**Product**
A six-axis robot arm that rides on a floor track, for handling parts and tools between machines in a row.

**Who needs it**
Integrators of machining and foundry cells. They buy through dealers, set the robot up themselves and service it for years, so parts must be exchangeable on site. One arm should serve several machines.

**Volume and maker**
- 400 a year.
- We are a machine builder with a general metal shop. We have no dies or permanent moulds for large pieces, and our lathes take up to 300 mm diameter.

**Work to be done**
- Payload 60 kg on the tool flange, tool and coupling included, with its centre of mass 200 mm ahead of the flange and 100 mm off its axis.
- Reach from the first axis to the wrist centre: at least 1.75 m.
- Travel along the track: at least 2.7 m, at 0.9 m/s or more.
- First three axes at least 100°/s, wrist axes at least 200°/s.
- The arm turns at least 280° on its foot; the forearm rolls through at least 360°.

**Limits**
- Track and everything that travels on it, without the sweep of the arm: within 5.4 × 1.8 m of floor.
- Whole machine: at most 3.2 t.

**Must fit**
- Tool flange to ISO 9409-1-80-6-M8.
- A separate control cabinet with 400 V drives and 24 V control supply.
- Tools are exchanged without a person. Each tool gets 24 V, a field bus and one air line.

**Safety and duty**
- Every axis holds when power fails. A person can then free one axis at a time.
- A run into any end of travel at full speed must not let the arm or carriage break loose.
- Position is still known after a month without power.
- Swarf, dust and coolant splash; no daily greasing.

**Design reasoning**

**What 60 kg asks of each joint**

The payload weighs 589 N. Its centre lies 140 + 200 mm from the wrist's tilt axis and 100 mm to the side, so the tilt axis must hold 589 × 0.354 = 209 N m, and so must the forearm roll at worst. The tool axis holds 59 N m. With the forearm level, the payload alone gives 60 × 9.81 × 1.22 = 718 N m at the elbow. The shoulder carries the arm as well, so every kilogram out at the elbow matters: it costs 9.81 × 0.89 = 8.7 N m there.

**Keeping the elbow drive off the elbow**

The plain layout puts the elbow's motor and gears at the elbow. The motor weighs 21 kg and its output gear about 20 kg, which adds 41 × 8.7 = 357 N m to the shoulder. I estimate the shoulder's holding torque at 1,900 N m without them. With them it is about 2,260, above the 2,170 N m that the drive gives continuously, and the lower arm would have to carry the payload's 718 N m to the shoulder as well.

So the elbow is driven from the shoulder. A crank of 310 mm turns about the shoulder axis, and a tie rod of 890 mm, as long as the lower arm, carries its motion up. An 86 kg steel block behind the crank returns about 485 N m of the forearm's moment.

The tie rod is worst loaded when the elbow is 65° from square. The lever is then 310 × cos 65° = 131 mm, and the peak torque of 5,425 N m becomes 41 kN. The rod's bend stands up to 38 mm off its line, so its I-section sees about 140 MPa, below the 250 or so at which ductile iron yields; fatigue is still to be worked out.

The price is a combined limit: the controller must keep the crank less than 30° below level.

**A spring for the lower arm**

With the arm level, arms and payload ask about 2,540 N m of axis 2. A spring can between the housing and the arm's foot helps. Its 15 mm wire gives about 37 N/mm. Squeezed 157 mm it pulls 5.8 kN on a 113 mm lever, or 660 N m. That leaves the 1,900 N m above.

**One gear train, used three times**

Axes 1 to 3 each have a 24 N m motor and two spur stages, 13:155 and 13:105. The ratio is 96.3, and 24 × 96.3 × 0.97² = 2,170 N m. At 100°/s the motor turns at 1,605 rpm; its 5 kW last to 1,990.

The motors of axes 2 and 3 stand on cast covers beside the shoulder. The covers also carry one end of each intermediate shaft. The 105-tooth gears are 319 mm across, too large for our lathes, so they are flame-cut, milled, hobbed, case-hardened and ground.

Axis 1 turns on a bought crossed roller bearing of 210 × 380 mm. Its gear stands still and the pinion walks round it.

**A wrist driven from behind**

Three 6 N m motors sit behind the elbow, where their 25.5 kg helps to balance the forearm. One turns the forearm tube, 53 to 1, for 300 N m. The other two drive concentric shafts inside the tube, then spur and bevel gears at the fork. Tilt gets 51 to 1 and 280 N m.

The tool axis ends in a bought 4 to 1 planetary reducer, so the mitre gears before it carry only a quarter of the output torque. Its motor is held to 2.7 N m, which gives 130 N m.

**The track**

A screw drive loses on length. A 40 mm ball screw, 3 m between fixed ends, whips at about 1,100 rpm; with a 40 mm lead, 0.9 m/s needs 1,350. A 63 mm screw would pass, at 1,100 × 63 / 40 = 1,730 rpm, but its own inertia adds about 40 % to the carriage's. A rack has neither fault. A 14 N m motor, a 35 to 1 gearbox and a 56-tooth pinion of module 4 give 4.1 kN. The moving mass is about 1.8 t, so it gains speed at some 2.3 m/s².

The bed has two 200 × 80 × 12 mm hollow beams. Solid bars of that outline would add about 740 kg and take the machine to 3.6 t. The beams are welded to seven sleepers and stress-relieved. Rail and rack seats are then ground in one setting, with 0.5 mm of stock for it. Each rail lies against a row of dowels.

**Ends of travel**

- Axis 1: the stretched, loaded arm has about 610 kg m², so at 150°/s it brings 2.1 kJ. A 36 mm steel pin, which yields at 87 kN, takes this by bending 21° and is then replaced, for which the arm must be lifted off its base.
- Axes 2, 3 and 5: moulded buffers.
- Axis 4 turns more than once, so a fixed stop would come too early. A loose ring is carried along until its tab meets a pin: 158° + 43° = 201° each way.
- Track: buffers of 1.5 kJ against about 0.9 kJ at 1 m/s, on welded 35 mm plates. If the drive still pushes with 7.3 kN over the buffer's 80 mm, it adds up to 0.6 kJ and uses up the margin. So each end needs a second buffer with its own stop block, which makes 3 kJ against 1.5 kJ.
- The tool axis has a rotary union with a slip ring and needs no stop.

**How the pieces are made**

At 400 a year without permanent moulds, the housings and arms are sand castings in ductile iron, with 1.5° of draft and milled faces. Plain shafts and pins are mostly 42CrMo4, the arm's gears and toothed shafts 16MnCr5, rack and track pinion C45. Light brackets and flat covers are laser-cut sheet; the carriage plate is flame-cut and ground to 39 mm.

Where two pins locate a piece, one is round and the other a diamond pin, so pieces can be exchanged in the field. Motors, bearings, bevel gears, track gearbox, rails, energy chain, union and tool changer are bought.

**Cables, air and position**

Seven lines run through an energy chain to the carriage. Two harnesses rise through an 80 mm tube on axis 1. Each has about a metre free in a flat coil to share the twist. The second goes on up the lower arm to the wrist motors and valves. A conduit beside the forearm feeds the union with air, 24 V and bus.

Each motor has a resolver and a spring-applied brake. A board in the base counts the arm motors' turns on a 17 Ah battery; the track has a reference switch instead. Six guarded buttons free the robot's brakes one by one; the track's switch is on its junction box.

**Assembly and service**

The axis 1 bearing, gear and shaft are built into their carrier, which goes under the gearbox housing; the base follows. Hubs and output gears go in next, then the lower arm, then crank and rod from behind. Covers and motors close the shoulder. The upper arm is built separately and joined at the elbow.

The motors of axes 2 to 6 are pushed into mesh before their screws are tightened; on axis 1 a bearing in the housing sets the mesh. So each motor can be changed without opening the gears. Oil rooms have plugs for filling and draining. Three automatic lubricators serve rails and rack.

**Check against the brief**

The model below still lacks the second track buffers, the crank's stop and the track's encoder, and the cabinet a buffered 24 V supply; the machine can't be released before all four are in.

- Payload: met on holding torque, but for the elbow. Shoulder 1,900 of 2,170 N m, on estimated weights; elbow not shown: 718 of 2,170 for the payload, with the forearm's own moment still to be added; tilt 209 of 280; roll 209 of 300; tool axis 59 of 130. Bearing life and acceleration under load are to be tested.
- Reach: met, 200 + 2 × 891 × cos 10.2° = 1,955 mm against 1,750.
- Travel and speed: met, 3,070 mm against 2,700 and 1 m/s against 0.9. With its reach the arm serves a row of some 7 m.
- Axis speeds: met, 120°/s at least on the main axes (100 asked) and 225°/s at least on the wrist (200).
- Turning: met, 330° on the foot (280 asked) and 400° at the forearm (360).
- Floor: met, 4.87 × 1.60 m of 5.4 × 1.8, with the gearbox counted where it overhangs the near end.
- Mass: 2.84 t of 3.2, met on an estimate of 1.8 t for track and dress; to be weighed.
- Flange: met, six M8 on 80 mm. Cabinet supply: met, 690 V plugs and 600 V wire for 400 V. Tool exchange and services: met, by a changer that air releases, with 24 V, bus and one air line through the union.
- Holding when power fails: every motor has a brake; its grip under full load is to be tested.
- Release by hand: missed if the cabinet's 24 V is dead too, because the buttons only switch that supply. The cabinet needs a buffered one.
- End stops: to be tested, above all the moulded buffers and the pads of axis 4. With the drive still pushing, axis 1's pin bends about 27° and axis 2's buffer takes 5,425 × 0.03 / 0.194 = 840 J more; both must first be worked out for that. Missed for the track, whose single buffers have no margin left, and for the crank, which only the controller keeps from dipping too far. At 30° below level the crank's steel block is about 10 mm from the column, too little for a buffer's stroke: it needs a buffered stop on the gearbox housing and a controller limit nearer to level, both worked out from the energy at full speed.
- Position after a month: to be tested for the arm, where 17 Ah at an estimated 1 mA is far longer. Missed for the track, which must first run to its reference switch. Its motor needs a multi-turn absolute encoder in place of the resolver, and a drive that can read it.
- Dirt and greasing: seals and lubricators are there; to be tested.
- Exchange on site: met for motors. Not shown for final pinions and taper bearings, which need a picked tooth grade and shim: a service procedure must be written.

Weak spots: adapter, union and changer reach 205 mm ahead of the flange, so a heavy tool's centre soon lies beyond the brief's 200 mm; the tilt axis can hold 60 kg up to about 300 mm, but shoulder and elbow must be worked out for that too. The final gears run with 0.04 mm of play, which is 0.04 × 1,955 / 157.5 = 0.5 mm at full reach. The overhung pinions of axes 2 and 3 see an estimated 2,050 MPa at short peaks, of the 2,400 their case bears, and rely on a lead correction that must be proved under load. Moving one wrist axis also turns others, and software must make up for it.

design.py (build123d, millimetres) builds the pieces and their assembly, and ends with product, the parts list, where each made piece names the folder of its shop programs. Its other words: bodies: what moves as one, the first standing still; joins: how the copies of a body hold; joints: a tree, each at 0 in the pose drawn; stops: copies that meet at the end of a range; loops: pins that close a linkage; couples: gears, screws, belts and cables; followers: pushed along until they touch; springs: their two ends; order: each copy with the way it comes from, and how far; show: about six seconds of the product at work; stands: false if it is held, hung or bolted down; mounted: what a wall, door or bench holds; pushed: stays until it is moved on; yearly: how many are made in a year; spec: the ratings, loads, sizes and flows of such a product; drives: what moves each axis; tools: tool points with their payload; harnesses: wires and cables with their ends, holds and runs, cut to length. Part 1 of 6:

FILE: design.py
"""Six-axis parallel-link robot for 60 kg, on a rack-driven floor track."""

import math
from collections import defaultdict, namedtuple
from contextlib import contextmanager
from functools import cache

from build123d import *


# ---------------------------------------------------------------- ways of stating sizes
O = (0, 0)
SIDES = (1, -1)
CUT, KEEP = Mode.SUBTRACT, Mode.INTERSECT
PITCH = {3: 0.5, 4: 0.7, 5: 0.8, 6: 1, 8: 1.25, 10: 1.5, 12: 1.75, 14: 2, 16: 2, 20: 2.5, 24: 3}
TIGHT = 0.04  # a press fit's interference
FIRM = 0.03  # that of a hardened gear on a shaft under 20
HEAVY = 0.07  # that of a pin, tube or ring of 36 and more in a casting
SNUG = 0.02  # that of a key, and of a spigot that is screwed down as well
SEATED = 0.012  # that of a bearing's ring, on its journal and in its housing
SLIP = 0.04  # a pilot's clearance
EASY = 0.16  # that of the slewing bearing's large pilots, of the centre pins in their hubs, and of the bevel wheels' spigots
NIP = 0.15  # a crossed roller bearing stands this far out of its seat, so that its clamp squeezes it
LEAD_IN = 0.5
EDGE_BREAK = 0.4  # on the cut edges that a hand meets
LIP_ANGLE, LIP_LEADS = 25, {17: 1.1, 30: 1.4, 60: 2, 70: 2.1, 160: 3.5}  # DIN 3760: the cone that leads a shaft of this size through a seal, and its radial depth
LAND_LEAD, LAND_ROOM = (1, 30), 50  # the lead-in of the collar for a wear sleeve, radial depth and angle; the diameter that is cleared round it
HOB_RUN_OUT = [(0, 0), (3, 0), (10, 1.7), (15, 4.9)]  # the neck behind a pinion's teeth: distance from them, and height over their root
DRAFT = 1.5
SLOPE = math.tan(math.radians(DRAFT))
DRILL_POINT, JIG_POINT = 0.182, 0.3  # length of a 140 degree point, in diameters; that of the 118 degree point under reamed holes over 12
FINE, PAIRED, MAIN, COARSE = 0.005, 0.015, 0.02, 0.025  # how much thinner than half the pitch a tooth runs: in a mesh that is set, in a graded pair, in those of axes 1-3, on the track

Gear = namedtuple("Gear", "module teeth shift play pressure relief", defaults=[0, PAIRED, 25, 0])  # relief: the lead correction; a tooth is ground this much thinner at the motor's end
Bearing = namedtuple("Bearing", "kind number bore outside width")
Thread = namedtuple("Thread", "d pitch start end male", defaults=[True])
Fold = namedtuple("Fold", "path thickness width")  # a bent strip: its middle line in XZ, its width along Y
Motor = namedtuple("Motor", "name rating flange plate body corner length spigot circle screw nose socket grip key grams")
# A machined feature: the tool goes along the axis from the level start to the level end, at each of the points.
Cut = namedtuple("Cut", "kind axis points d start end extra", defaults=[0])


def drilled(axis, points, d, start, end, sink=0):
    return Cut("drill", axis, points, d, start, end, sink)


def tapped(axis, points, d, start, end, pitch=0):
    return Cut("tap", axis, points, d, start, end, pitch or PITCH[d])


def reamed(axis, points, d, start, end):
    return Cut("ream", axis, points, d, start, end)


def recess(axis, points, d, start, end, island=0):
    return Cut("recess", axis, points, d, start, end, island)


def arc_slot(radius, angles, width, start, end):
    """A slot that runs round z, from the first angle to the second."""
    return Cut("arc", "Z", [O], width, start, end, (radius, *angles))


def seat(axis, points, d, start, end):
    """A fine bore with a lead-in."""
    return Cut("seat", axis, points, d, start, end)


def land(axis, points, d, start, end):
    """A collar for the wear sleeve on which a lip seal runs."""
    return Cut("land", axis, points, d, start, end)


def keyseat(axis, ends, width, start, end):
    """A P9 seat for a key of this width."""
    return Cut("slot", axis, ends, width - SNUG, start, end)


def faced(axis, height, way):
    return Cut("face", axis, [O], 0, height + way, height)


def polar(radius, angle, about=O):
    return (about[0] + radius * math.cos(math.radians(angle)), about[1] + radius * math.sin(math.radians(angle)))


def ring_of(d, count, first=0, about=O):
    return [polar(d / 2, first + 360 * k / count, about) for k in range(count)]


def grid(across, along, about=O):
    return [(about[0] + i * across / 2, about[1] + k * along / 2) for i in SIDES for k in SIDES]


def row(count, pitch):
    return [(k - (count - 1) / 2) * pitch for k in range(count)]


def both(half):
    """An outline or pattern that is symmetric about its first axis, from one half."""
    return [*half, *((p[0], -p[1], *p[2:]) for p in reversed(half) if p[1])]


def tip(gear):
    return gear.module * (gear.teeth + 2 + 2 * gear.shift)


def root(gear):
    return tip(gear) - 4.5 * gear.module


def journal(bearing):
    return bearing.bore + SEATED


def housed(bearing):
    return bearing.outside - SEATED


def centres(a, b):
    return a.module * (a.teeth + b.teeth) / 2


def motor_screws(motor, about=O, turn=0):
    return ring_of(motor.circle, 4, 45 + turn, about)


def stepped(outside, inside=()):
    """The (r, z) section of a turned piece. outside: z, diameter, z, ..., z; inside: diameter, z, ..., diameter. Every outer corner has a lead-in."""
    def wall(sizes):
        return [(sizes[k] / 2, sizes[k + j]) for k in range(1, len(sizes), 2) for j in (-1, 1)]

    corners = wall(outside) + wall((outside[0], *(inside or (0,)), outside[-1]))[::-1]
    section = []
    for a, b, c in zip(corners[-1:] + corners, corners, corners[1:] + corners[:1]):
        convex = (b[0] - a[0]) * (c[1] - b[1]) > (b[1] - a[1]) * (c[0] - b[0])
        if convex and b[0] and min(math.dist(a, b), math.dist(b, c)) > 2.4 * LEAD_IN:
            section += [tuple(u + (v - u) * LEAD_IN / math.dist(b, p) for u, v in zip(b, p)) for p in (a, c)]
        else:
            section.append(b)
    return section


def lip_lead(section, d, z):
    """The section with a cone for a seal's lip in place of the small lead-in at this corner."""
    k = LIP_LEADS[round(d)] / LEAD_IN
    return [(d / 2 + (r - d / 2) * k, z + (h - z) * k / math.tan(math.radians(LIP_ANGLE))) if math.dist((r, h), (d / 2, z)) < 1.1 * LEAD_IN else (r, h) for r, h in section]


def shank_pinion(teeth, shank):
    """The section of a motor's pinion: a flared neck, in which the hob runs out, leads from the teeth's root up to the shank (z, diameter, z, ..., z)."""
    gear, start, end = teeth
    head = [(0, start), (tip(gear) / 2 - LEAD_IN, start), (tip(gear) / 2, start + LEAD_IN), (tip(gear) / 2, end)]
    neck = [(root(gear) / 2 + rise, end + way) for way, rise in HOB_RUN_OUT if end + way < shank[0] - 2]
    return [*head, *neck, (shank[1] / 2, shank[0]), *stepped(shank)[2:-1]]


def level(axis, height):
    """The sketch plane across an axis: (y, z) across X, (x, z) across Y, (x, y) across Z."""
    if isinstance(axis, Plane):
        return axis.offset(height)
    return {"X": Plane.YZ.offset(height), "Y": Plane.XZ.offset(-height), "Z": Plane.XY.offset(height)}[axis]


def plug_thread(axis, at, face, way, depth):
    """The thread for a taper plug in a raw wall that looks this way."""
    return tapped(axis, [at], TAPER_PLUG.d, face, face - way * depth, TAPER_PLUG.pitch)


def cup_seat(axis, at, mouth, floor):
    """The seat of an intermediate shaft's bearing, and the room behind it for the cage."""
    return [seat(axis, [at], housed(PINION_BEARING), mouth, floor), recess(axis, [at], 54, floor, floor + math.copysign(1.5, floor - mouth))]


def motor_key(motor):
    """The floor of the keyseat in a pinion's shank, and the level of its middle."""
    return (motor.socket - motor.key[1] - 1) / 2, PINION_SHANK / 2 - motor.nose[1]


def shank_keyseat(motor):
    (width, _, length), (floor, middle) = motor.key, motor_key(motor)
    return [keyseat("X", [(0, middle + s * (width - length) / 2) for s in SIDES], width, (motor.socket + motor.grip) / 2, floor)]


def pin_seat(at, face, way, back):
    """The seat of a link pin that stands out of the level face along y, the recess for its flange, and the flange's threads."""
    floor = face - way * PIN_DEPTH
    return [recess("Y", [at], PIN_FLANGE[0] + 1, back, floor), seat("Y", [at], PIN_SEAT, floor, face + way), tapped("Y", shifted(PIN_SCREWS, at), 6, floor, floor + way * 13)]


def shifted(points, by):
    return [(x + by[0], y + by[1]) for x, y in points]


# ---------------------------------------------------------------- axes
MOUNT_HEIGHT = 320
SHOULDER = (200, 680)  # axis 2, forward of axis 1 and above the mounting face
LOWER_ARM = 890
ELBOW_OFFSET = 150
FOREARM = 880
HAND = 140
CRANK = 310
POSE = {1: 95, 2: -40, 3: 54, 4: 60, 5: -10, 6: -60}  # axis 3 is measured against the lower arm
RANGE = {1: (-165, 165), 2: (-70, 95), 3: (-60, 65), 4: (-200, 200), 5: (-120, 120), 6: (-400, 400)}
OVERLOAD = {1: 1.5, 2: 2.5, 3: 2.5, 4: 2, 5: 1.6, 6: 1.6}  # peak over rated torque, for the moments of a start or an emergency stop
SPEED = {1: 150, 2: 120, 3: 120, 4: 225, 5: 250, 6: 330}

# ---------------------------------------------------------------- gears, bearings and motors
# Flank pressure under even load at rated and at peak torque, MPa: final stage of axes 1-3 980 and 1550, axis 4 1000 and 1400, axis 5 1200 and 1520, mitres 1100 and 1400
# First stage of axes 2 and 3: 950 and 1500; with the overhung pinion's bending and its lead correction 1200 and 2050, where the case bears 1500 for good and 2400 for a short time
MOTOR_PINION, LONG_PINION_GEAR, FIRST_WHEEL = Gear(1.5, 13, 0.3, FINE, relief=0.04), Gear(1.5, 13, 0.3, MAIN, relief=0.06), Gear(1.5, 155, -0.3, FINE)
# The final stage runs on fixed centres: its seats are jig-ground from the dowel holes, and the pinion is picked from grades of tooth thickness 0.01 apart
# A shim, picked by measure and laid under one outer ring before the case is shut, preloads that shaft's taper roller bearings
FINAL_PINION, FINAL_WHEEL = Gear(3, 13, 0.3, MAIN), Gear(3, 105, -0.3, MAIN)
WRIST_PINION, ROLL_WHEEL, TILT_WHEEL = Gear(1, 14, 0.3, FINE), Gear(1, 106, -0.3, FINE), Gear(1, 126, -0.3, FINE)
TURN_PINION, TURN_WHEEL = Gear(1, 40, 0, FINE), Gear(1, 100, 0, FINE)
TUBE_PINION, TUBE_WHEEL = Gear(1.5, 14, 0.3), Gear(1.5, 98, -0.3)
CENTRE_GEAR, SIDE_GEAR = Gear(1.5, 43), Gear(1.5, 47)
BEVEL_PINION, BEVEL_WHEEL, MITRE = Gear(2.5, 11, 0.2), Gear(2.5, 57, -0.2), Gear(2.5, 18)
HAND_RATIO = 4  # of the planetary reducer behind the tool flange
MESH_EFFICIENCY = 0.97
TRACK_GEAR = Gear(4, 56, 0, COARSE, 20)
TRACK_RATIO = 35

SHOULDER_BEARING = Bearing("crossed roller", "RB15025", 150, 210, 25)
FLANGE_BEARING = Bearing("crossed roller", "RB7013", 70, 100, 13)
PINION_BEARING = Bearing("taper roller", "30206", 30, 62, 17.25)
ELBOW_BEARING = Bearing("taper roller", "32008", 40, 68, 19)
LINK_BEARING = Bearing("spherical roller", "22207", 35, 72, 23)
FOOT_BEARING = Bearing("sealed spherical roller", "WS22210", 50, 90, 28)
TUBE_FRONT_BEARING = Bearing("angular contact", "71824", 120, 150, 16)
TUBE_REAR_BEARING = Bearing("angular contact", "71920", 100, 140, 20)
TILT_BEARING, SUPPORT_BEARING = Bearing("angular contact", "71912", 60, 85, 13), Bearing("angular contact", "71814", 70, 90, 10)
CROSS_BEARING = Bearing("taper roller", "32004", 20, 42, 15)
STEADY_BEARING = Bearing("cylindrical roller", "RNU305", 34, 62, 17)  # this and the two needle bearings run on hardened shafts, without an inner ring
HEAD_BEARING, IDLER_4_NEEDLE = Bearing("needle roller", "RNA4904", 25, 37, 17), Bearing("needle roller", "RNA6901", 16, 24, 22)
IDLER_4_BALL, BALL_17 = Bearing("ball", "6303", 17, 47, 14), Bearing("ball", "6003", 17, 35, 10)
BALL_20, BALL_30 = Bearing("ball", "6004", 20, 42, 12), Bearing("ball", "6906", 30, 47, 9)

MAIN_MOTOR = Motor("Main motor", "24 N m 5 kW", 170, 14, 140, 32, 205, 110, 200, 10, (45, 8), 28, 0.05, (8, 7, 36), 21000)
WRIST_MOTOR = Motor("Wrist motor", "6 N m 1.8 kW", 96, 10, 92, 26, 294, 60, 110, 8, (30, 10), 18, FIRM, (6, 6, 28), 8500)
TRACK_MOTOR = Motor("Track motor", "14 N m 4.4 kW", 150, 12, 136, 34, 250, 130, 165, 10, (24, 50), 0, 0, None, 17000)
SPIGOT_LENGTH, MOTOR_FLOAT = 8, 1
ORING_CORD, ORING_OVER, ORING_GROOVE = 2.5, 6, (3.5, 1.9)  # in the motor's flange: bore over the spigot; width and depth

# ---------------------------------------------------------------- standard parts: head diameter, head height, key
HEADS = {
    "ISO4762": {3: (5.5, 3, 2.5), 4: (7, 4, 3), 5: (8.5, 5, 4), 6: (10, 6, 5), 8: (13, 8, 6), 10: (16, 10, 8), 12: (18, 12, 10), 14: (21, 14, 12), 16: (24, 16, 14)},
    "ISO7380": {4: (7.6, 2.2, 2.5), 5: (9.5, 2.75, 3), 6: (10.5, 3.3, 4), 8: (14, 4.4, 5)},
    "ISO10642": {6: (13.44, 3.72, 4), 8: (17.92, 4.96, 5), 10: (22.4, 6.2, 6)},
    "ISO4017": {20: (30, 12.5, 0)},
}
SCREW_NAMES = {"ISO4762": "Cap screw", "ISO7380": "Button screw", "ISO10642": "Countersunk screw", "ISO4017": "Hexagon bolt"}  # cap screws are class 12.9
WIDE_WASHERS = {5: (5.3, 15, 1.2), 8: (8.4, 24, 2)}  # DIN 9021
NUTS = {6: (10, 5.2)}  # across flats, height
DIAMOND_LAND, DIAMOND_WAIST = 0.35, 0.7  # a diamond pin's head, in diameters: the width of its two lands, and its width between them
DIAMOND_GRIP, DIAMOND_PLAY, DIAMOND_NECK = 0.02, 0.01, 1  # the interference of its shank and the play of its lands in their H7 holes, and the grinding undercut between the two
WELD_STUD, STUD_FLANGE = Thread(6, 1, 12, 3), (7.5, 0.8)
WASHERS = {6: (6.4, 12, 1.6), 8: (8.4, 16, 1.6), 20: (21, 37, 3)}
LOCK_NUT = (40, 58, 9)  # DIN 981 KM8
OIL_PLUG = Thread(20, 1.5, 0, -12)  # with a bonded seal, on machined faces
TAPER_PLUG = Thread(20, 1.5, 0, -10)  # in raw cast walls: it seals in its thread and needs no face
NIPPLE = Thread(6, 1, 0, -5.5)  # DIN 71412 A, with a taper thread
MOTOR_BOX = both([(-70, 38), (-38, 70), (34, 70), (58, 61), (136, 61), (160, 28)])  # the main motor's connection box
MOTOR_BOX_START, MOTOR_SOCKETS = 75, both([(132, 20)])  # power, resolver
LID_SCREWS, LID = both([(-43, 54), (40, 58), (140, 42)]), 5
BOX_COVER, MOTOR_PLUG = (40, 96, 19, (0, 140)), (14, 3)  # the oval cover on the end of the connection box; the head of the plug in a motor's side
RATING_PLATE = 0.8
WRIST_MOTOR_SCREWS, WRIST_SOCKET, WRIST_PLUGS = both([(0, 34)]), (26, 30, 4), both([(0, 8)])
TRACK_TERMINALS = ((-46, 46, -112, -60, 8), 125, 240)
TRACK_SOCKETS, SOCKET_LENGTH, GLAND_LENGTH = [(-22, -94), (22, -94)], 14, 22
PINION_SHANK = 44  # a pinion is keyed and shrunk this deep into its motor's shaft, H6/u6; the loosest such fit alone holds 450 N m in a main motor and 170 in a wrist motor
PAD, PAD_STUD = (25, 10), Thread(6, 1, 0, -8)  # the buffers of axis 5

# ---------------------------------------------------------------- taper roller bearing 30206, by its data sheet
TAPER_BORE, TAPER_OD, TAPER_T = PINION_BEARING[2:]  # bore, outside diameter, width in all
TAPER_B = 16  # width of the inner ring
TAPER_CW = 14  # width of the outer ring
TAPER_RI = 1  # inner ring: corner radius at the back, smallest
TAPER_RO = 1.0  # outer ring: corner radius at the back, smallest
TAPER_ROLLER = 7.5  # roller diameter, middle
TAPER_N = 16  # rollers
TAPER_LEAN = 11.9  # roller axis from the shaft's axis
TAPER_S = (TAPER_BORE + TAPER_OD) / 4 / math.sin(math.radians(TAPER_LEAN))  # from where the cones meet to the roller's middle
TAPER_APEX = TAPER_T - 0.53 * TAPER_B - TAPER_S * math.cos(math.radians(TAPER_LEAN))  # height where the cones meet
TAPER_ANGLE = TAPER_LEAN + math.degrees(math.atan(TAPER_ROLLER / 2 / TAPER_S))  # outer raceway from the axis

# ---------------------------------------------------------------- slewing bearing of axis 1, by its data sheet
SLEWING_D = 210  # bore
SLEWING_OD = 380  # outer diameter
SLEWING_B = 40  # width
SLEWING_PITCH = 297.3  # rollers' circle
SLEWING_ROLLER = 16.0  # roller diameter, about
SLEWING_N = 16  # holes in each ring
SLEWING_PCI = 240  # inner ring's holes' circle
SLEWING_TH = 12  # inner ring's thread, right through
SLEWING_PCO = 350  # outer ring's holes' circle
SLEWING_HOLE = 14  # outer ring's screw hole
SLEWING_HEAD = 20  # counterbore diameter
SLEWING_SINK = 13  # counterbore depth

# ---------------------------------------------------------------- base
BASE_RIM, BASE_TOP, FOOT_HEIGHT = 10, 205, 40
BASE_DRUM = [(0, BASE_RIM), (320, BASE_RIM), (315, BASE_TOP, 26), (0, BASE_TOP)]
BASE_WELL = [(0, 125), (260, 125, 10), (262, BASE_TOP), (0, BASE_TOP)]
BASE_ROOM = [(0, 0), (284, 0), (284, 28), (304, 34, 4), (300, 186, 8), (278, 186, 8), (276, 100, 16), (0, 100)]
BASE_TAIL, TAIL_WIDTH = [(-200, BASE_RIM), (-531, BASE_RIM), (-530, 45, 10), (-375, 200, 10), (-200, 200)], 470
TAIL_ROOM, TAIL_WALL = [(-180, 0), (-500, 0), (-500, 52), (-366, 186), (-180, 186)], 20
BASE_FEET = [(352, 0), (-290, 280), (-290, -280)]
GUIDE_SLEEVE = stepped((-12, 32 - SLIP, 12), (22,))
BOTTOM_SCREWS = [*(polar(300, a) for a in (-110, -65, -22, 22, 65, 110)), *both([(-370, 225), (-514, 150)])]
BOTTOM_PLATE = 3
PANEL = Plane((-452.5, 0, 122.5), (0, -1, 0), (-1, 0, 1))  # the sloping face that carries the connectors
PANEL_SIZE, PANEL_WINDOW, GASKET, PANEL_SHEET = (450, 200, 12), (404, 156, 12), 2, 4
PANEL_TOP = GASKET + PANEL_SHEET
PANEL_SCREWS = both([(x, 89) for x in row(4, 142)])
SLEW_SEAT = 132
SLEW_TOP = SLEW_SEAT + SLEWING_B
SLEW_INNER = ring_of(SLEWING_PCI, SLEWING_N)
SLEW_SEAL, TUBE_SEAL = (400, 440, 18), (90, 110, 12)
SLEW_PILOT, SLEW_HEADS = SLEW_SEAT + 5, 103
SEAL_LAND, LAND = (156, 132), 395
WEAR_SLEEVE = [(LAND / 2, SEAL_LAND[1]), (SLEW_SEAL[0] / 2, SEAL_LAND[1]), (SLEW_SEAL[0] / 2, SEAL_LAND[0] - 9), (LAND / 2 + 0.5, SEAL_LAND[0] - 2), (LAND / 2, SEAL_LAND[0] - 2)]
BASE_DRAIN, DRAIN_FACE, DRAIN_WELL = (0, 105), -322, (0, -168)  # the oil of axis 1 leaves by a channel in a rib
# The stop pin of axis 1 stands in a pocket of the well. Struck 67 above its seat, it yields at 87 kN and takes the loaded robot's 2.1 kJ by bending 21 degrees; it is then replaced
STOP_AT, STOP_D, STOP_SEAT, STOP_TOP = (253, 0), 36, (125, 60), 211
STOP_POCKET, STOP_LUG = (-9, 9, 46), (82, 192)  # angles and width; width and lower edge
STOP_PIN = stepped((STOP_SEAT[1], STOP_D + HEAVY, STOP_TOP))
SWITCH_ANGLE = 122
RIM_HOLES = both([polar(277, 45)])
SWITCH_PAD = Plane((*polar(324, SWITCH_ANGLE), 165), (*polar(1, SWITCH_ANGLE + 90), 0), (*polar(1, SWITCH_ANGLE), 0))
SWITCH_SCREWS, SWITCH_SIZE = [(-30, 0), (30, 0)], (84, 60, 34)
BASE_TIE, BASE_LANES = (-215, 76), (40, -40)  # a cast bar with a finger for each harness tie
# Both harnesses lie in a flat coil under the well. It winds up and opens as axis 1 turns, so that a metre of each shares the 165 degrees
HARNESS_COIL, COIL_PITCH = [(170, 215, 45), (180, 270, 35), (160, 320, 35), (115, 370, 40), (45, 405, 70)], 38  # radius, angle and level of the inner one
EARTH_STUD, EARTH_FACE, EARTH_LUG = (-430, 186), 46, 0.8  # on a lug of the casting
BASE_CUTS = [
    faced("Z", 0, -1), seat("Z", BASE_FEET[1:], 32, 0, 12), drilled("Z", BASE_FEET, 22, 0, FOOT_HEIGHT + 5),
    recess("Z", SLEW_INNER, 22, 99, SLEW_HEADS), tapped("Z", BOTTOM_SCREWS, 6, BASE_RIM, BASE_RIM + 12),
    recess("Z", [O], 290, SLEW_PILOT, SLEW_SEAT, SLEWING_D - EASY), land("Z", [O], LAND + HEAVY, *SEAL_LAND),
    seat("Z", [O], TUBE_SEAL[1], SLEW_PILOT, SLEW_PILOT - TUBE_SEAL[2]), drilled("Z", SLEW_INNER, 13.5, SLEW_SEAT, 99),
    faced("Z", FOOT_HEIGHT, 1),
]
BASE_JIG = [tapped("Z", [EARTH_STUD], 6, EARTH_FACE - 16, EARTH_FACE + 2), tapped(PANEL, PANEL_SCREWS, 6, 0, -11), tapped(SWITCH_PAD, SWITCH_SCREWS, 6, 0, -14),
            reamed("Z", [STOP_AT], STOP_D, *STOP_SEAT), drilled("Z", [STOP_AT], 16, STOP_SEAT[1] - 12, STOP_SEAT[1]),  # the second is for a drift
            reamed("Z", RIM_HOLES, 20, BASE_TOP, BASE_TOP - 6),
            plug_thread("Y", BASE_DRAIN, DRAIN_FACE, -1, 15), drilled("Y", [BASE_DRAIN], 14, DRAIN_FACE + 18, DRAIN_WELL[1] - 2)]

# ---------------------------------------------------------------- axis 1
FINAL_CENTRES, FIRST_CENTRES = centres(FINAL_PINION, FINAL_WHEEL), centres(MOTOR_PINION, FIRST_WHEEL)
IDLER_1_ANGLE, MOTOR_1_ANGLE = 150, 126
IDLER_1 = polar(FINAL_CENTRES, IDLER_1_ANGLE)
MOTOR_1 = polar(FIRST_CENTRES, MOTOR_1_ANGLE, IDLER_1)
SLEW_OUTER = ring_of(SLEWING_PCO, SLEWING_N, IDLER_1_ANGLE)[1:]  # the pinion's lower bearing stands over the first hole
CARRIER_FOOT, CARRIER_FLOOR, CARRIER_FLANGE, CARRIER_HEADS, SEAM, DECK, MOTOR_1_FACE = 128, 195, 222, 233, 250, 300, 425
CARRIER_ROOM = [(0, CARRIER_FOOT), (150, CARRIER_FOOT), (150, SLEW_TOP + 3), (134, SLEW_TOP + 3), (134, CARRIER_FLOOR), (162, CARRIER_FLOOR, 3), (164, 206), (209, 206, 8), (210, SEAM), (0, SEAM)]
COLUMN = 510
WHEEL_HUB, WHEEL_TEETH = 28, (FIRST_WHEEL, 2, 26)
WHEEL_SEAT, WHEEL_KEY, WHEEL_KEYWAY, KEY_FLOOR = 32, (10, 8, 25), (10, 19.3), 11
SLEW_FACE = 52  # of the pinion, which runs between its two bearings
SLEW_SEATS = (SEAM - SLEW_FACE - PINION_BEARING.width, SEAM + WHEEL_HUB + PINION_BEARING.width)
GEAR_ROOF = DECK - 19
CARRIER_SCREWS = [*(polar(243, a) for a in range(-160, 101, 26)), *(polar(134, a, IDLER_1) for a in (90, 160, 200)), polar(30, MOTOR_1_ANGLE, MOTOR_1)]
CARRIER_DOWELS = [polar(243, -147), polar(243, 9)]  # a round dowel on the side of the intermediate shaft, and a diamond pin
DRIFT_HOLE = 16  # under that shaft, over the slewing bearing's free hole: an anvil backs the shaft through both
CARRIER_CUTS = [
    faced("Z", SEAM, 1), recess("Z", [IDLER_1], 80, SEAM, CARRIER_FLOOR - 0.25), *cup_seat("Z", IDLER_1, CARRIER_FLOOR - 0.25, SLEW_SEATS[0]),
    drilled("Z", [IDLER_1], DRIFT_HOLE, SLEW_SEATS[0], SLEW_TOP - 1), drilled("Z", CARRIER_SCREWS, 11, SEAM, CARRIER_FLANGE - 1), reamed("Z", CARRIER_DOWELS, 10, SEAM, SEAM - 12),
    faced("Z", CARRIER_FOOT, -1), seat("Z", [O], SLEW_SEAL[1], CARRIER_FOOT, CARRIER_FOOT + SLEW_SEAL[2]), recess("Z", [O], SLEW_SEAL[0] + 10, CARRIER_FOOT + SLEW_SEAL[2], SEAL_LAND[0] + 2),
    seat("Z", [O], SLEWING_OD + EASY, SEAL_LAND[0] + 2, SLEW_TOP), tapped("Z", SLEW_OUTER, 12, SLEW_TOP, SLEW_TOP + 22), recess("Z", CARRIER_SCREWS, 18, CARRIER_FLANGE, CARRIER_HEADS),
]
RING_GEAR_TEETH = (FINAL_WHEEL, 30, 76)
RING_GEAR_BORE, RING_GEAR_SPIGOT, RING_GEAR_LAND = 170, -3, 262
RING_GEAR = ((SLEWING_D - EASY, RING_GEAR_SPIGOT, 0), (RING_GEAR_LAND, 0, RING_GEAR_TEETH[1]), (tip(FINAL_WHEEL), *RING_GEAR_TEETH[1:]))  # trued with a dial gauge before its screws are tightened
RING_GEAR_HEADS = 63
RING_GEAR_CUTS = [recess("Z", SLEW_INNER, 20, RING_GEAR_TEETH[2], RING_GEAR_HEADS), drilled("Z", SLEW_INNER, 13.5, RING_GEAR_HEADS, -0.5)]
FIRST_WHEEL_BLANK = stepped((0, 48, WHEEL_TEETH[1], tip(FIRST_WHEEL), WHEEL_TEETH[2], 48, WHEEL_HUB), (WHEEL_SEAT - TIGHT,))  # shrunk on: 820 N m without its key, 700 asked at peak


def intermediate_shaft(face):
    end = PINION_BEARING.width - LEAD_IN
    return stepped((-face - end, journal(PINION_BEARING), -face, tip(FINAL_PINION), 0, WHEEL_SEAT + SEATED, WHEEL_HUB - 0.2, journal(PINION_BEARING), WHEEL_HUB + end)), (FINAL_PINION, -face, 0)


SLEW_SHAFT, SLEW_SHAFT_TEETH = intermediate_shaft(SLEW_FACE)
SHAFT_KEYSEAT = [keyseat("X", [(0, (WHEEL_HUB + s * (WHEEL_KEY[0] - WHEEL_KEY[2])) / 2) for s in SIDES], WHEEL_KEY[0], (WHEEL_SEAT + SEATED) / 2, KEY_FLOOR)]
MAIN_SHANK = (MAIN_MOTOR.socket + MAIN_MOTOR.grip, PINION_SHANK - MAIN_MOTOR.nose[1])
# The bearing that steadies the long pinion stands above the oil. It runs in grease, which a nipple feeds from below and a lip seal keeps in.
STEADY_SEAT, TOWER_FLOOR, STEADY_SEAL, STEADY_SEAL_SEAT = 307, 330, (34, 46, 7), 293
GREASE_WAY, NIPPLE_FACE = (MOTOR_1[1], STEADY_SEAT - 4), MOTOR_1[0] - 89.5
LONG_PINION_TEETH = (LONG_PINION_GEAR, SEAM + WHEEL_TEETH[1] - 1 - MOTOR_1_FACE, SEAM + WHEEL_TEETH[2] - MOTOR_1_FACE)
LONG_PINION = shank_pinion(LONG_PINION_TEETH, (STEADY_SEAL_SEAT + 2 - MOTOR_1_FACE, STEADY_BEARING.bore - FIRM, -MAIN_MOTOR.nose[1] - 1, *MAIN_SHANK))
DECK_PAD, BRACKET_SEAT = DECK + 16, DECK + 20
CABLE_WAY = 80
CABLE_TUBE = stepped((116, TUBE_SEAL[0], DECK - 16, TUBE_SEAL[0] + HEAVY, DECK_PAD, 102, DECK_PAD + 5), (CABLE_WAY,))
CABLE_TUBE[:2] = [(TUBE_SEAL[0] / 2 - 2, 112), (TUBE_SEAL[0] / 2, 118)]  # the seal's lead-in
CABLE_TUBE[-2:] = [(CABLE_WAY / 2, 116), (CABLE_WAY / 2 + 0.5, 113), (CABLE_WAY / 2 + 1.5, 112)]  # a blunt, flared mouth for the harnesses
CAM_RING, CAM_RING_ARC, CAM_RING_HEIGHT, CAM_FOOT = (10, 35), (-150, 245), 233, 214  # section; start and length in degrees; level of its screws and of its lower edge
CAM_SWITCH_GAP, SWITCH_HEAD = 1.5, 5  # the switch answers within 2.4 and never beyond 3.7; the gear lobe passes at 9.5
CAM_GAP = 1.7  # the ring stands off the raw casting on washers
CAM_SCREWS = [Plane((*polar(COLUMN / 2, a), CAM_RING_HEIGHT), (0, 0, 1), (*polar(1, a), 0)) for a in range(-121, 90, 52)]
CAM_RING_HOLES = [drilled(p, [O], 6.6, CAM_GAP + CAM_RING[0], 0) for p in CAM_SCREWS]
CARRIER_JIG = [tapped(p, [O], 6, 0, -12) for p in CAM_SCREWS]

# ---------------------------------------------------------------- shoulder pods: levels run outward from a pod's inner face
POD_FACE = {1: 96, -1: -150}  # y of the left and the right inner face
POD_ANGLE = 225  # from axis 2 toward its motor
POD_RADIUS, LOBE_RADIUS, LOBE, POD_RIM = 195, 125, 285, 29
POD_WALL, POD_SEAM, COVER_ROOF, COVER_TOP, MOTOR_FACE, COVER_CROWN = 45, 85, 130, 140, 150, 204
IDLER, POD_MOTOR = (FINAL_CENTRES, 0), (FINAL_CENTRES + FIRST_CENTRES, 0)
COVER_SCREWS = [*(polar(180, a) for a in range(90, 271, 30)), *both([(90, 163), (172, 142), (252, 122), (330, 101), (395, 0)])]  # along the middle of the rim
COVER_DOWELS = both([polar(180, 105)])
COVER_HEADS, PLUG_SEAT = 120, 172
OIL_PLUGS, EQUIPMENT_HOLES = both([polar(136, 107)]), ring_of(184, 3, 60)
COVER_DOME = [(0, 120), (186, 120), (186, 134), (146, 178, 190), (90, 200), (86, 200), (84, COVER_CROWN), (0, COVER_CROWN)]
COVER_HOLLOW = [(0, 110), (163, 110), (162, 142, 10), (136, 170, 60), (80, 190), (0, 190)]
WHEEL_LEVEL, PINION_FACE, CUP_BOSS = 100, 72, 26
INNER_SEAT, OUTER_SEAT = WHEEL_LEVEL - PINION_FACE - PINION_BEARING.width, WHEEL_LEVEL + WHEEL_HUB + PINION_BEARING.width
MOTOR_PINION_TEETH = (MOTOR_PINION, WHEEL_LEVEL + WHEEL_TEETH[1] - 1 - MOTOR_FACE, WHEEL_LEVEL + WHEEL_TEETH[2] - MOTOR_FACE)
MOTOR_PINION_BLANK = shank_pinion(MOTOR_PINION_TEETH, (-MAIN_MOTOR.nose[1], *MAIN_SHANK))
COVER_CUTS = [
    faced("Z", POD_SEAM, -1), *cup_seat("Z", IDLER, COVER_ROOF, OUTER_SEAT),
    reamed("Z", COVER_DOWELS, 10, POD_SEAM, POD_SEAM + 13), drilled("Z", COVER_SCREWS, 11, POD_SEAM, COVER_HEADS + 1),
    faced("Z", MOTOR_FACE, 1), seat("Z", [POD_MOTOR], MAIN_MOTOR.spigot + MOTOR_FLOAT, MOTOR_FACE, COVER_ROOF - 1), tapped("Z", motor_screws(MAIN_MOTOR, POD_MOTOR), 10, MOTOR_FACE, COVER_ROOF - 3),
    recess("Z", COVER_SCREWS + COVER_DOWELS, 22, 156, COVER_HEADS), tapped("Z", COVER_DOWELS, 8, COVER_HEADS, POD_SEAM + 14),  # jacking screws bear on the dowels
    recess("Z", OIL_PLUGS, 34, 192, PLUG_SEAT), tapped("Z", OIL_PLUGS, OIL_PLUG.d, PLUG_SEAT, 148, OIL_PLUG.pitch),
    tapped("Z", EQUIPMENT_HOLES, 8, COVER_CROWN - 1, COVER_CROWN - 17),
]
HUB_GAP, HUB_SEAL = 4, (160, 190, 15)
HUB_SEAT = POD_WALL - SHOULDER_BEARING.width
OUTPUT_TEETH, OUTPUT_DISH, HUB_END, OUTPUT_WEB = (FINAL_WHEEL, 32, 98), 57, 61, 82
ARM_SCREWS, HUB_SCREWS = ring_of(112, 8), ring_of(112, 2, 22.5)
ARM_DOWELS, ARM_DOWEL, ARM_DOWEL_DEPTH = both([polar(56, 67.5), polar(56, 112.5)]), (16, 100), 20  # they carry the torque from the gear through the hub into the arm
CENTRE_PIN = 50
HUB = lip_lead(stepped((-HUB_GAP, HUB_SEAL[0], HUB_SEAT, journal(SHOULDER_BEARING), HUB_END), (CENTRE_PIN + EASY,)), HUB_SEAL[0], -HUB_GAP)
HUB_CUTS = [drilled("Z", ARM_SCREWS, 15, HUB_END, -HUB_GAP), tapped("Z", HUB_SCREWS, 8, HUB_END, HUB_END - 22), reamed("Z", ARM_DOWELS, ARM_DOWEL[0], HUB_END, -HUB_GAP - 1)]
SPACER_TOP = OUTPUT_DISH + 0.03  # ground this much longer than the gap that is measured over its bearing, so that the gear clamps the inner ring
HUB_SPACER = stepped((POD_WALL, 170, SPACER_TOP), (SHOULDER_BEARING.bore + 0.2,))
CLAMP_SCREWS, CLAMP_TOP = ring_of(230, 8, 22.5), POD_WALL + 7.5
CLAMP_RING = stepped((POD_WALL, 256, CLAMP_TOP), (190,))
CLAMP_RING_CUTS = [drilled("Z", CLAMP_SCREWS, 9, CLAMP_TOP, POD_WALL, HEADS["ISO10642"][8][0])]
OUTPUT_GEAR_BORE = 56
PIN_HEAD, CRANK_PIN_SCREWS = OUTPUT_WEB + 6, ring_of(68, 4, 45)
OUTPUT_GEAR_CUTS = [recess("Z", [O], 250, OUTPUT_TEETH[2], OUTPUT_WEB), recess("Z", [O], 276, OUTPUT_TEETH[1], OUTPUT_DISH), seat("Z", [O], SHOULDER_BEARING.bore, OUTPUT_DISH, HUB_END),
                    drilled("Z", ARM_SCREWS, 15, OUTPUT_WEB, HUB_END - 1), drilled("Z", HUB_SCREWS, 9, OUTPUT_WEB, HUB_END - 1), tapped("Z", CRANK_PIN_SCREWS, 6, OUTPUT_WEB, OUTPUT_WEB - 13)]
OUTPUT_GEAR_DOWELS = drilled("Z", ARM_DOWELS, ARM_DOWEL[0], OUTPUT_WEB, HUB_END - 1)
ARM_PIN = stepped((-28, CENTRE_PIN + HEAVY, OUTPUT_WEB, 62, PIN_HEAD))  # solid, with sealant under its head: it closes the oil room
# No anvil gets behind the crank, so its pin is pushed in by hand and screwed to the gear. The arm's second bearing floats on it, as each hub's bearing fixes its own link
FITTED_PIN = CENTRE_PIN - 0.02
CRANK_PIN = stepped((-82, FITTED_PIN, OUTPUT_WEB, 86, PIN_HEAD))
CRANK_PIN_CUTS = [drilled("Z", CRANK_PIN_SCREWS, 6.6, PIN_HEAD, OUTPUT_WEB - 0.5, HEADS["ISO10642"][6][0])]
PINION_SHAFT, PINION_SHAFT_TEETH = intermediate_shaft(PINION_FACE)

# ---------------------------------------------------------------- gearbox housing
POD = {s: Plane((SHOULDER[0], POD_FACE[s], SHOULDER[1]), (polar(1, POD_ANGLE)[0], 0, polar(1, POD_ANGLE)[1]), (0, s, 0)) for s in SIDES}
POD_DRAIN = polar(78, -90, polar(LOBE, POD_ANGLE, SHOULDER))  # at the lowest point of each oil room, in its inner wall
LEVEL_PLUG, LEVEL_FACE = (0, 268), -262  # the oil of axis 1 stands up to this
# Axis 2 ends on a rib that is cast between the column and the left pod. A polyurethane buffer straddles it, with 100 cm3 and 30 of stroke for each lug of the lower arm
ARM_STOP_FACES, ARM_STOP_RIB = (-129, -79), (-110, -98)  # angles about axis 2
ARM_BUFFER, ARM_BUFFER_SIDES = (180, 208), (30, 38, 92)  # radii; y of its web and its pads
ARM_BUFFER_SCREWS = [polar(sum(ARM_BUFFER) / 2, sum(ARM_STOP_RIB) / 2 + a, SHOULDER) for a in row(2, 6)]
ARM_BUFFER_HOLES = [drilled("Y", ARM_BUFFER_SCREWS, 6.6, *ARM_BUFFER_SIDES[:2])]
COLUMN_SIDES, COLUMN_TOP, COLUMN_WALL = (-229, 175), 470, 20
COLUMN_SIDE_VIEW = [(-260, SEAM), (260, SEAM), (260, COLUMN_TOP), (60, COLUMN_TOP), (-90, DECK, 30), (-260, DECK)]
COLUMN_SADDLE = [(-260, DECK), (90, DECK, 30), (170, COLUMN_TOP + 1), (-260, COLUMN_TOP + 1)]
COLUMN_ROOM = [(-240, SEAM), (240, SEAM), (240, 450), (184, 450), (104, DECK - 18, 20), (-240, DECK - 18)]
POD_ROOM = [(-70, SEAM), (240, SEAM), (240, 450), (165, 450), (40, 335), (-30, 335), (-70, 290)]  # under the pods
LIFTING_LUG, LIFTING_EYE = [(200, 868), (-30, 868, 26), (20, 740), (200, 740)], (30, 836)
SYNC_LUG = (polar(268, -50), 56, 288)
BRACKET_PAD = (-180, -28)
BRACKET_SCREWS, BRACKET_DOWELS, BRACKET_DOWEL_DEPTH = grid(84, 84, BRACKET_PAD), ring_of(84, 2, 90, BRACKET_PAD), 18
TIE_POSTS = {name: (polar(-60, turn), turn) for name, turn in (("lower", -45), ("upper", 135))}  # the harness brackets beside the cable tube
TIE_SCREWS = [(-14, 0), (-30, 0)]
DECK_SCREWS = [polar(x, turn, at) for at, turn in TIE_POSTS.values() for x, _ in TIE_SCREWS]
HOUSING_CUTS = [
    faced("Z", SEAM, -1), *cup_seat("Z", IDLER_1, GEAR_ROOF, SLEW_SEATS[1]), recess("Z", [MOTOR_1], 38, SEAM, STEADY_SEAT + 4),
    tapped("Z", CARRIER_SCREWS, 10, SEAM, SEAM + 17), reamed("Z", CARRIER_DOWELS, 10, SEAM, SEAM + 13), seat("Z", [O], TUBE_SEAL[0], DECK - 18, DECK_PAD + 1),
    *(cut for pod in POD.values() for cut in (
        faced(pod, POD_SEAM, 1), recess(pod, [O], 268, POD_WALL + 3, POD_WALL - NIP), seat(pod, [O], housed(SHOULDER_BEARING), POD_WALL - NIP, HUB_SEAT), seat(pod, [O], HUB_SEAL[1], HUB_SEAT, -1),
        *cup_seat(pod, IDLER, CUP_BOSS, INNER_SEAT),
        tapped(pod, CLAMP_SCREWS, 8, POD_WALL - NIP, POD_WALL - 16), tapped(pod, COVER_SCREWS, 10, POD_SEAM, POD_SEAM - 20), reamed(pod, COVER_DOWELS, 10, POD_SEAM, POD_SEAM - 12))),
    faced("Z", MOTOR_1_FACE, 1), seat("Z", [MOTOR_1], MAIN_MOTOR.spigot + MOTOR_FLOAT, MOTOR_1_FACE, MOTOR_1_FACE - 12), tapped("Z", motor_screws(MAIN_MOTOR, MOTOR_1), 10, MOTOR_1_FACE, MOTOR_1_FACE - 20),
    seat("Z", [MOTOR_1], housed(STEADY_BEARING), TOWER_FLOOR, STEADY_SEAT), seat("Z", [MOTOR_1], STEADY_SEAL[1], STEADY_SEAT, STEADY_SEAL_SEAT), faced("Z", BRACKET_SEAT, 1),
]
DECK_PLUG = (74, 0)  # axis 1 is filled through this
HOUSING_JIG = [plug_thread("Z", DECK_PLUG, DECK_PAD, 1, 38), tapped("Z", DECK_SCREWS, 6, DECK_PAD, DECK_PAD - 12),
               tapped("Z", BRACKET_SCREWS, 16, BRACKET_SEAT, BRACKET_SEAT - 24), reamed("Z", BRACKET_DOWELS, 12, BRACKET_SEAT, BRACKET_SEAT - BRACKET_DOWEL_DEPTH),
               plug_thread("Y", LEVEL_PLUG, LEVEL_FACE, -1, 15), drilled("Y", [LEVEL_PLUG], 14, LEVEL_FACE + 18, COLUMN_SIDES[0] + COLUMN_WALL + 1),
               *(plug_thread("Y", POD_DRAIN, y, -s, 23) for s, y in POD_FACE.items()),
               tapped("X", [GREASE_WAY], NIPPLE.d, NIPPLE_FACE, NIPPLE_FACE + 8), drilled("X", [GREASE_WAY], 5, NIPPLE_FACE + 10, MOTOR_1[0] - 22),
               tapped("Y", ARM_BUFFER_SCREWS, 6, ARM_BUFFER_SIDES[1], ARM_BUFFER_SIDES[1] + 13)]
TIE_BRACKET = Fold([(-38, 1.5), (0, 1.5), (0, 28), (26, 28), (26, 68)], 3, 20)
TIE_BRACKET_HOLES = [drilled("Z", TIE_SCREWS, 6.6, 3, 0)]

# ---------------------------------------------------------------- lower arm: z from axis 2 to the elbow
# z, rear x, front x, right y, left y, rear bevel, front bevel
ARM_ROWS = [(0, -64, 172, -94, 86, 14, 20), (250, -63, 169, -97, 88, 14, 26), (310, -62, 168, -101, 111, 14, 34), (410, -61, 166, -101, 111, 34, 34), (585, -58, 162, -101, 111, 34, 34),
            (700, -56, 113, -101, 111, 30, 28), (745, -54, 92, -93, 93, 18, 18), (LOWER_ARM, -50, 50, -90, 90, 14, 14)]
ARM_SLOT, ARM_PADS = ((8, 290), 12, (-26, 212), 20), [(44, 576), (92, 576)]
HEAD_STEP, FOOT_FACET = ((33, 660), 131, 33), ((100, 286), 66, 72)  # slanted ramps in the sides: a point of the high edge, the way across it, the ramp's length
ARM_NECK, FACET_ENDS = 94, (36, 132)
BACK_PAD, BACK_PAD_AT, BACK_PAD_FACE = (50, 10), (0, 445), -66
ARM_WALL = 10
FOOT, FOOT_SIDES, FOOT_ROOM = 352, (-97, 89), (-76, 66)
FOOT_FACES = (-100, POD_FACE[1] - HUB_GAP)
FOOT_MOUTH = [(0, 0), (-30, 215, 20), (-200, 215), (-200, -200), (36, -200)]  # open to the rear for the balancer and the harness
ROD_RELIEF = [(-200, -130), (-148, -130), (-148, 30, 60), (-118, 140), (-200, 140)]  # the tie rod passes here with the forearm raised
FOOT_WINDOW = (-76, -4, -240, -55, 34)
HEAD, HEAD_SIDE, HEAD_ROOM = 110, 95, 55
HEAD_MOUTH = [(-80, 720), (-20, 720, 15), (20, 835, 15), (80, 835), (80, 960), (-80, 960)]
ARM_TIES, HARNESS_LANE = [(42, 330), (42, 580)], -33  # cast bars with a finger for the harness tie
DAMPER_SCREWS, DAMPER_SIDES = [(84, 672), (-12, 563)], (-103, 113)
DAMPER_LEG, DAMPER_HEIGHT, DAMPER_REACH = 8, 36, (48, 72)  # met just beyond each end of axis 3's range
DAMPER_HALF = (DAMPER_SIDES[1] - DAMPER_SIDES[0]) / 2
DAMPER_HOLES = [drilled("Y", [O], 8.5, s * (DAMPER_HALF + DAMPER_LEG), s * (DAMPER_HALF - 1)) for s in SIDES]
BALANCER_Y, BALANCER_PIN, BALANCER_PIVOT = 17, (-113, -20), (-480, 560)
EYE_WIDTH, EYE_GAP = 40, 4
PIN_DEPTH, PIN_SEAT, PIN_FLANGE, PIN_SCREWS = 35, 48, (78, 5), ring_of(62, 4, 45)  # a link pin is pressed in from behind up to its flange, which is screwed on
ARM_LUG, ARM_LUG_SIDES, OVERRUN = [(160, 0), (207, 0, 3), (205, 20, 6), (150, 68)], (41, FOOT_SIDES[1]), 1  # its face meets the buffer one degree beyond an end of the range
EYE_STANDOFF = EYE_GAP + EYE_WIDTH / 2
ELBOW = (0, LOWER_ARM)
FOOT_SEAT = FOOT_FACES[0] + 31  # the shoulder behind the bearing
LOWER_ARM_CUTS = [
    faced("Y", FOOT_FACES[1], 1), faced("Y", HEAD_SIDE, 1), seat("Y", [O], CENTRE_PIN, FOOT_FACES[1], 54), tapped("Y", ARM_SCREWS, 14, FOOT_FACES[1], FOOT_FACES[1] - 27),
    seat("Y", [ELBOW], ELBOW_BEARING.bore, HEAD_SIDE, HEAD_ROOM - 1), *pin_seat(BALANCER_PIN, BALANCER_Y + EYE_STANDOFF, -1, FOOT_FACES[1]),
    reamed("Y", ARM_DOWELS, ARM_DOWEL[0], FOOT_FACES[1], FOOT_FACES[1] - ARM_DOWEL_DEPTH),
    faced("Y", FOOT_FACES[0], -1), faced("Y", -HEAD_SIDE, -1), seat("Y", [O], housed(FOOT_BEARING), FOOT_FACES[0], FOOT_SEAT),
    seat("Y", [ELBOW], ELBOW_BEARING.bore, -HEAD_SIDE, 1 - HEAD_ROOM),
    tapped("Y", DAMPER_SCREWS, 8, DAMPER_SIDES[1], DAMPER_SIDES[1] - 16), tapped("Y", DAMPER_SCREWS, 8, DAMPER_SIDES[0], DAMPER_SIDES[0] + 16),
    tapped("X", [BACK_PAD_AT], PAD_STUD.d, BACK_PAD_FACE, BACK_PAD_FACE + 10),
]

# ---------------------------------------------------------------- parallel arm, tie rod and their pins
CRANK_SIDES = (POD_FACE[-1] + HUB_GAP, -106)
ROD_PIN = (-CRANK, 0)
ROD_Y = CRANK_SIDES[1] + EYE_STANDOFF
CRANK_WEB = [(0, 88), (-250, 52, 80), (-350, 104, 20), (-480, 138), (-480, -36), (-450, -26, 30), (-240, -100, 150), (0, -88)]
WEIGHT_PAD = [(-462, 138), (-636, 188), (-664, 96), (-586, 48), (-574, 0), (-538, -68), (-500, -72), (-462, -34)]

PAD_FIELDS = ([(-461, 88), (-622, 130), (-648, 100), (-578, 54), (-566, 6), (-522, -14), (-498, 6), (-462, -18)],  # the raised middle of the pad, and the lug round its lowest screw
              [(-468, -30), (-497, -4), (-541, -48), (-532, -63), (-503, -66)])
WEIGHT = [(-462, 138), (-640, 190), (-690, 10), (-660, -108), (-545, -118), (-462, -34)]
WEIGHT_THICKNESS, WEIGHT_FACE, WEIGHT_SCREWS = 200, CRANK_SIDES[0], [(-505, 105), (-622, 132), (-512, -32)]  # a block bolted to the cast arm
WEIGHT_HEADS = WEIGHT_FACE + 16
COUNTERWEIGHT_CUTS = [tapped("Z", WEIGHT_SCREWS, 16, 0, 36), tapped("Z", [(-612, 26)], 24, 0, 40)]  # the last is for a lifting eye
PARALLEL_ARM_CUTS = [
    faced("Y", CRANK_SIDES[1], 1), seat("Y", [O], CENTRE_PIN, CRANK_SIDES[0], CRANK_SIDES[1] + 1),
    tapped("Y", ARM_SCREWS, 14, CRANK_SIDES[1], CRANK_SIDES[0] - 7), recess("Y", WEIGHT_SCREWS, 28, CRANK_SIDES[1], WEIGHT_HEADS), drilled("Y", WEIGHT_SCREWS, 17.5, WEIGHT_HEADS, WEIGHT_FACE - 4),
    faced("Y", CRANK_SIDES[0], -1), *pin_seat(ROD_PIN, CRANK_SIDES[1], 1, CRANK_SIDES[0] + 4), reamed("Y", ARM_DOWELS, ARM_DOWEL[0], CRANK_SIDES[0], CRANK_SIDES[0] + ARM_DOWEL_DEPTH),
]
ROD_LINE = [(0, 20), (-24, 130), (-38, 275), (-2, 400), (-2, 570), (-24, 700), (-14, LOWER_ARM - 20)]  # the middle of the bent shank
ROD_WIDTH, ROD_THICKNESS, EYE = 56, 32, 106
ROD_NOSE = [(0, LOWER_ARM + 20), (0, LOWER_ARM - 84), (72, LOWER_ARM - 62, 8), (56, LOWER_ARM - 10)]
NOSE_POCKET = [(22, LOWER_ARM - 68), (62, LOWER_ARM - 56), (54, LOWER_ARM - 34)]
EYE_FACES = [faced("Y", s * EYE_WIDTH / 2, s) for s in SIDES]
LINK_SEAL, EYE_SHOULDER = (45, 62, 8), -LINK_BEARING.width / 2
EYE_SEATS = [(housed(LINK_BEARING), EYE_WIDTH / 2, EYE_SHOULDER), (LINK_SEAL[1], EYE_SHOULDER, -EYE_WIDTH / 2 - 0.5)]
EYE_RING = stepped((0, LINK_BEARING.outside + HEAVY, EYE_WIDTH / 2 + EYE_SHOULDER), (LINK_SEAL[1],))  # holds the bearing on its shoulder and carries the outer seal
TIE_ROD_CUTS = [*EYE_FACES, *(seat("Y", [O, ELBOW], *bore) for bore in EYE_SEATS)]
LINK_COLLAR = EYE_STANDOFF - LINK_BEARING.width / 2
LINK_END = LINK_COLLAR + LINK_BEARING.width
LINK_BACK = -PIN_DEPTH - PIN_FLANGE[1]
LINK_PIN = stepped((LINK_BACK, PIN_FLANGE[0], -PIN_DEPTH, PIN_SEAT + HEAVY, 0, LINK_SEAL[0], LINK_COLLAR, journal(LINK_BEARING), LINK_END - 0.5))
LINK_PIN_CUTS = [tapped("Z", [O], 10, LINK_END - 0.5, LINK_END - 22), drilled("Z", PIN_SCREWS, 6.6, LINK_BACK, -PIN_DEPTH + 0.5, HEADS["ISO10642"][6][0])]
LINK_WASHER_HEIGHT = 9
LINK_WASHER = stepped((0, LINK_SEAL[0], LINK_WASHER_HEIGHT))
LINK_WASHER_CUTS = [drilled("Z", [O], 11, LINK_WASHER_HEIGHT, 0, HEADS["ISO10642"][10][0])]

# ---------------------------------------------------------------- balancer: z from the rear eye toward the front eye
EYE_NECK, CAN, CAN_BORE, CAN_ENDS, CAP_DEPTH = 85, 152, 140, (95, 465), 15
ROD_THREAD, CAN_THREAD = (24, 2), (142, 2)
RUN_OUT = 6  # each female thread is relieved this deep for the end of the male one
BALANCER_EYE_CUTS = [*EYE_FACES, *(seat("Y", [O], *bore) for bore in EYE_SEATS), faced("Z", EYE_NECK, 1),
                     recess("Z", [O], ROD_THREAD[0] + 1, EYE_NECK, EYE_NECK - RUN_OUT), tapped("Z", [O], ROD_THREAD[0], EYE_NECK - RUN_OUT, EYE_NECK - 34, ROD_THREAD[1])]
BALANCER_TUBE = stepped((CAN_ENDS[0], CAN, CAN_ENDS[1]), (
    CAN_THREAD[0] + 1, CAN_ENDS[0] + RUN_OUT, CAN_THREAD[0], CAN_ENDS[0] + 20, CAN_BORE, CAN_ENDS[1] - 20, CAN_THREAD[0], CAN_ENDS[1] - RUN_OUT, CAN_THREAD[0] + 1))
BALANCER_TUBE_THREADS = [Thread(*CAN_THREAD, CAN_ENDS[0] + RUN_OUT, CAN_ENDS[0] + 20, False), Thread(*CAN_THREAD, CAN_ENDS[1] - RUN_OUT, CAN_ENDS[1] - 20, False)]
REAR_CAP = stepped((EYE_NECK - 30, ROD_THREAD[0], EYE_NECK, CAN, CAN_ENDS[0], CAN_THREAD[0], CAN_ENDS[0] + CAP_DEPTH))
REAR_CAP_THREADS = [Thread(*ROD_THREAD, EYE_NECK - 30, EYE_NECK - 4), Thread(*CAN_THREAD, CAN_ENDS[0] + CAP_DEPTH, CAN_ENDS[0] + 4)]
ROD_BUSH = (30, 36, 25)
SPRING_SEAT = CAN_ENDS[1] - CAP_DEPTH
FRONT_CAP = stepped((SPRING_SEAT, CAN_THREAD[0], CAN_ENDS[1], CAN, SPRING_SEAT + ROD_BUSH[2]), (ROD_BUSH[1] - TIGHT,))
FRONT_CAP_THREADS = [Thread(*CAN_THREAD, SPRING_SEAT, CAN_ENDS[1] - 4)]
ROD_LENGTH, ROD_DIAMETER, PISTON_HEIGHT = 358, ROD_BUSH[0] - 0.06, 20
PISTON_ROD = stepped((-PISTON_HEIGHT, ROD_THREAD[0], 0, ROD_DIAMETER, ROD_LENGTH, ROD_THREAD[0], ROD_LENGTH + 30))
PISTON_ROD_THREADS = [Thread(*ROD_THREAD, -PISTON_HEIGHT, -4), Thread(*ROD_THREAD, ROD_LENGTH + 30, ROD_LENGTH + 4)]
PISTON = stepped((-PISTON_HEIGHT, CAN_BORE - 0.6, 0, 100, 8), (ROD_THREAD[0] - ROD_THREAD[1], -RUN_OUT, ROD_THREAD[0] + 0.5, 0, 32))
PISTON_CUTS = [tapped("Z", [O], ROD_THREAD[0], -RUN_OUT, -PISTON_HEIGHT - 4, ROD_THREAD[1])]
SPRING = {"wire": 15, "outer": 134, "active_coils": 8, "free_length": 350}  # 181 long with axis 2 fully forward, solid at 150
PIN_IN_FRAME = polar(math.hypot(*BALANCER_PIN), math.degrees(math.atan2(BALANCER_PIN[1], BALANCER_PIN[0])) - POSE[2], SHOULDER)
BALANCER_LENGTH = math.dist(PIN_IN_FRAME, BALANCER_PIVOT)
PISTON_LEVEL = BALANCER_LENGTH - EYE_NECK - ROD_LENGTH
SPRING_FITTED = SPRING_SEAT - PISTON_LEVEL
BRACKET_FACE, BRACKET_FOOT, BRACKET_SOLE = BALANCER_Y - EYE_STANDOFF, 24, (122, 118)
BRACKET_WEB = [(-124, BRACKET_SEAT + 10), (-124, BRACKET_SEAT + 50, 20), (-400, 462, 60), (-446, 570), (-520, 550), (-462, 410, 70), (-236, BRACKET_SEAT + 10)]
BALANCER_BRACKET_CUTS = [
    faced("Y", BRACKET_FACE, 1), *pin_seat(BALANCER_PIVOT, BRACKET_FACE, 1, BRACKET_FACE - 42),
    faced("Z", BRACKET_SEAT, -1), drilled("Z", BRACKET_SCREWS, 17.5, BRACKET_SEAT, BRACKET_SEAT + BRACKET_FOOT + 1), recess("Z", BRACKET_SCREWS, 28, BRACKET_SEAT + BRACKET_FOOT + 3, BRACKET_SEAT + BRACKET_FOOT),
    reamed("Z", BRACKET_DOWELS, 12, BRACKET_SEAT, BRACKET_SEAT + BRACKET_FOOT + 4),
]

# ---------------------------------------------------------------- upper arm: x from the elbow along the forearm
AXIS_4 = (0, ELBOW_OFFSET)
BARREL_END, CASE_FLOOR, CASE_END, WRIST_MOTOR_FACE = 290, -54, -136, -156
BARREL = [(0, -60), (92, -60), (88, BARREL_END, 4), (0, BARREL_END)]
BARREL_NECK = -26
BARREL_ROOM = [(0, -70), (62, -70), (62, BARREL_NECK), (80, -10, 10), (78, 238, 8), (71.5, 250), (71.5, BARREL_END), (0, BARREL_END)]
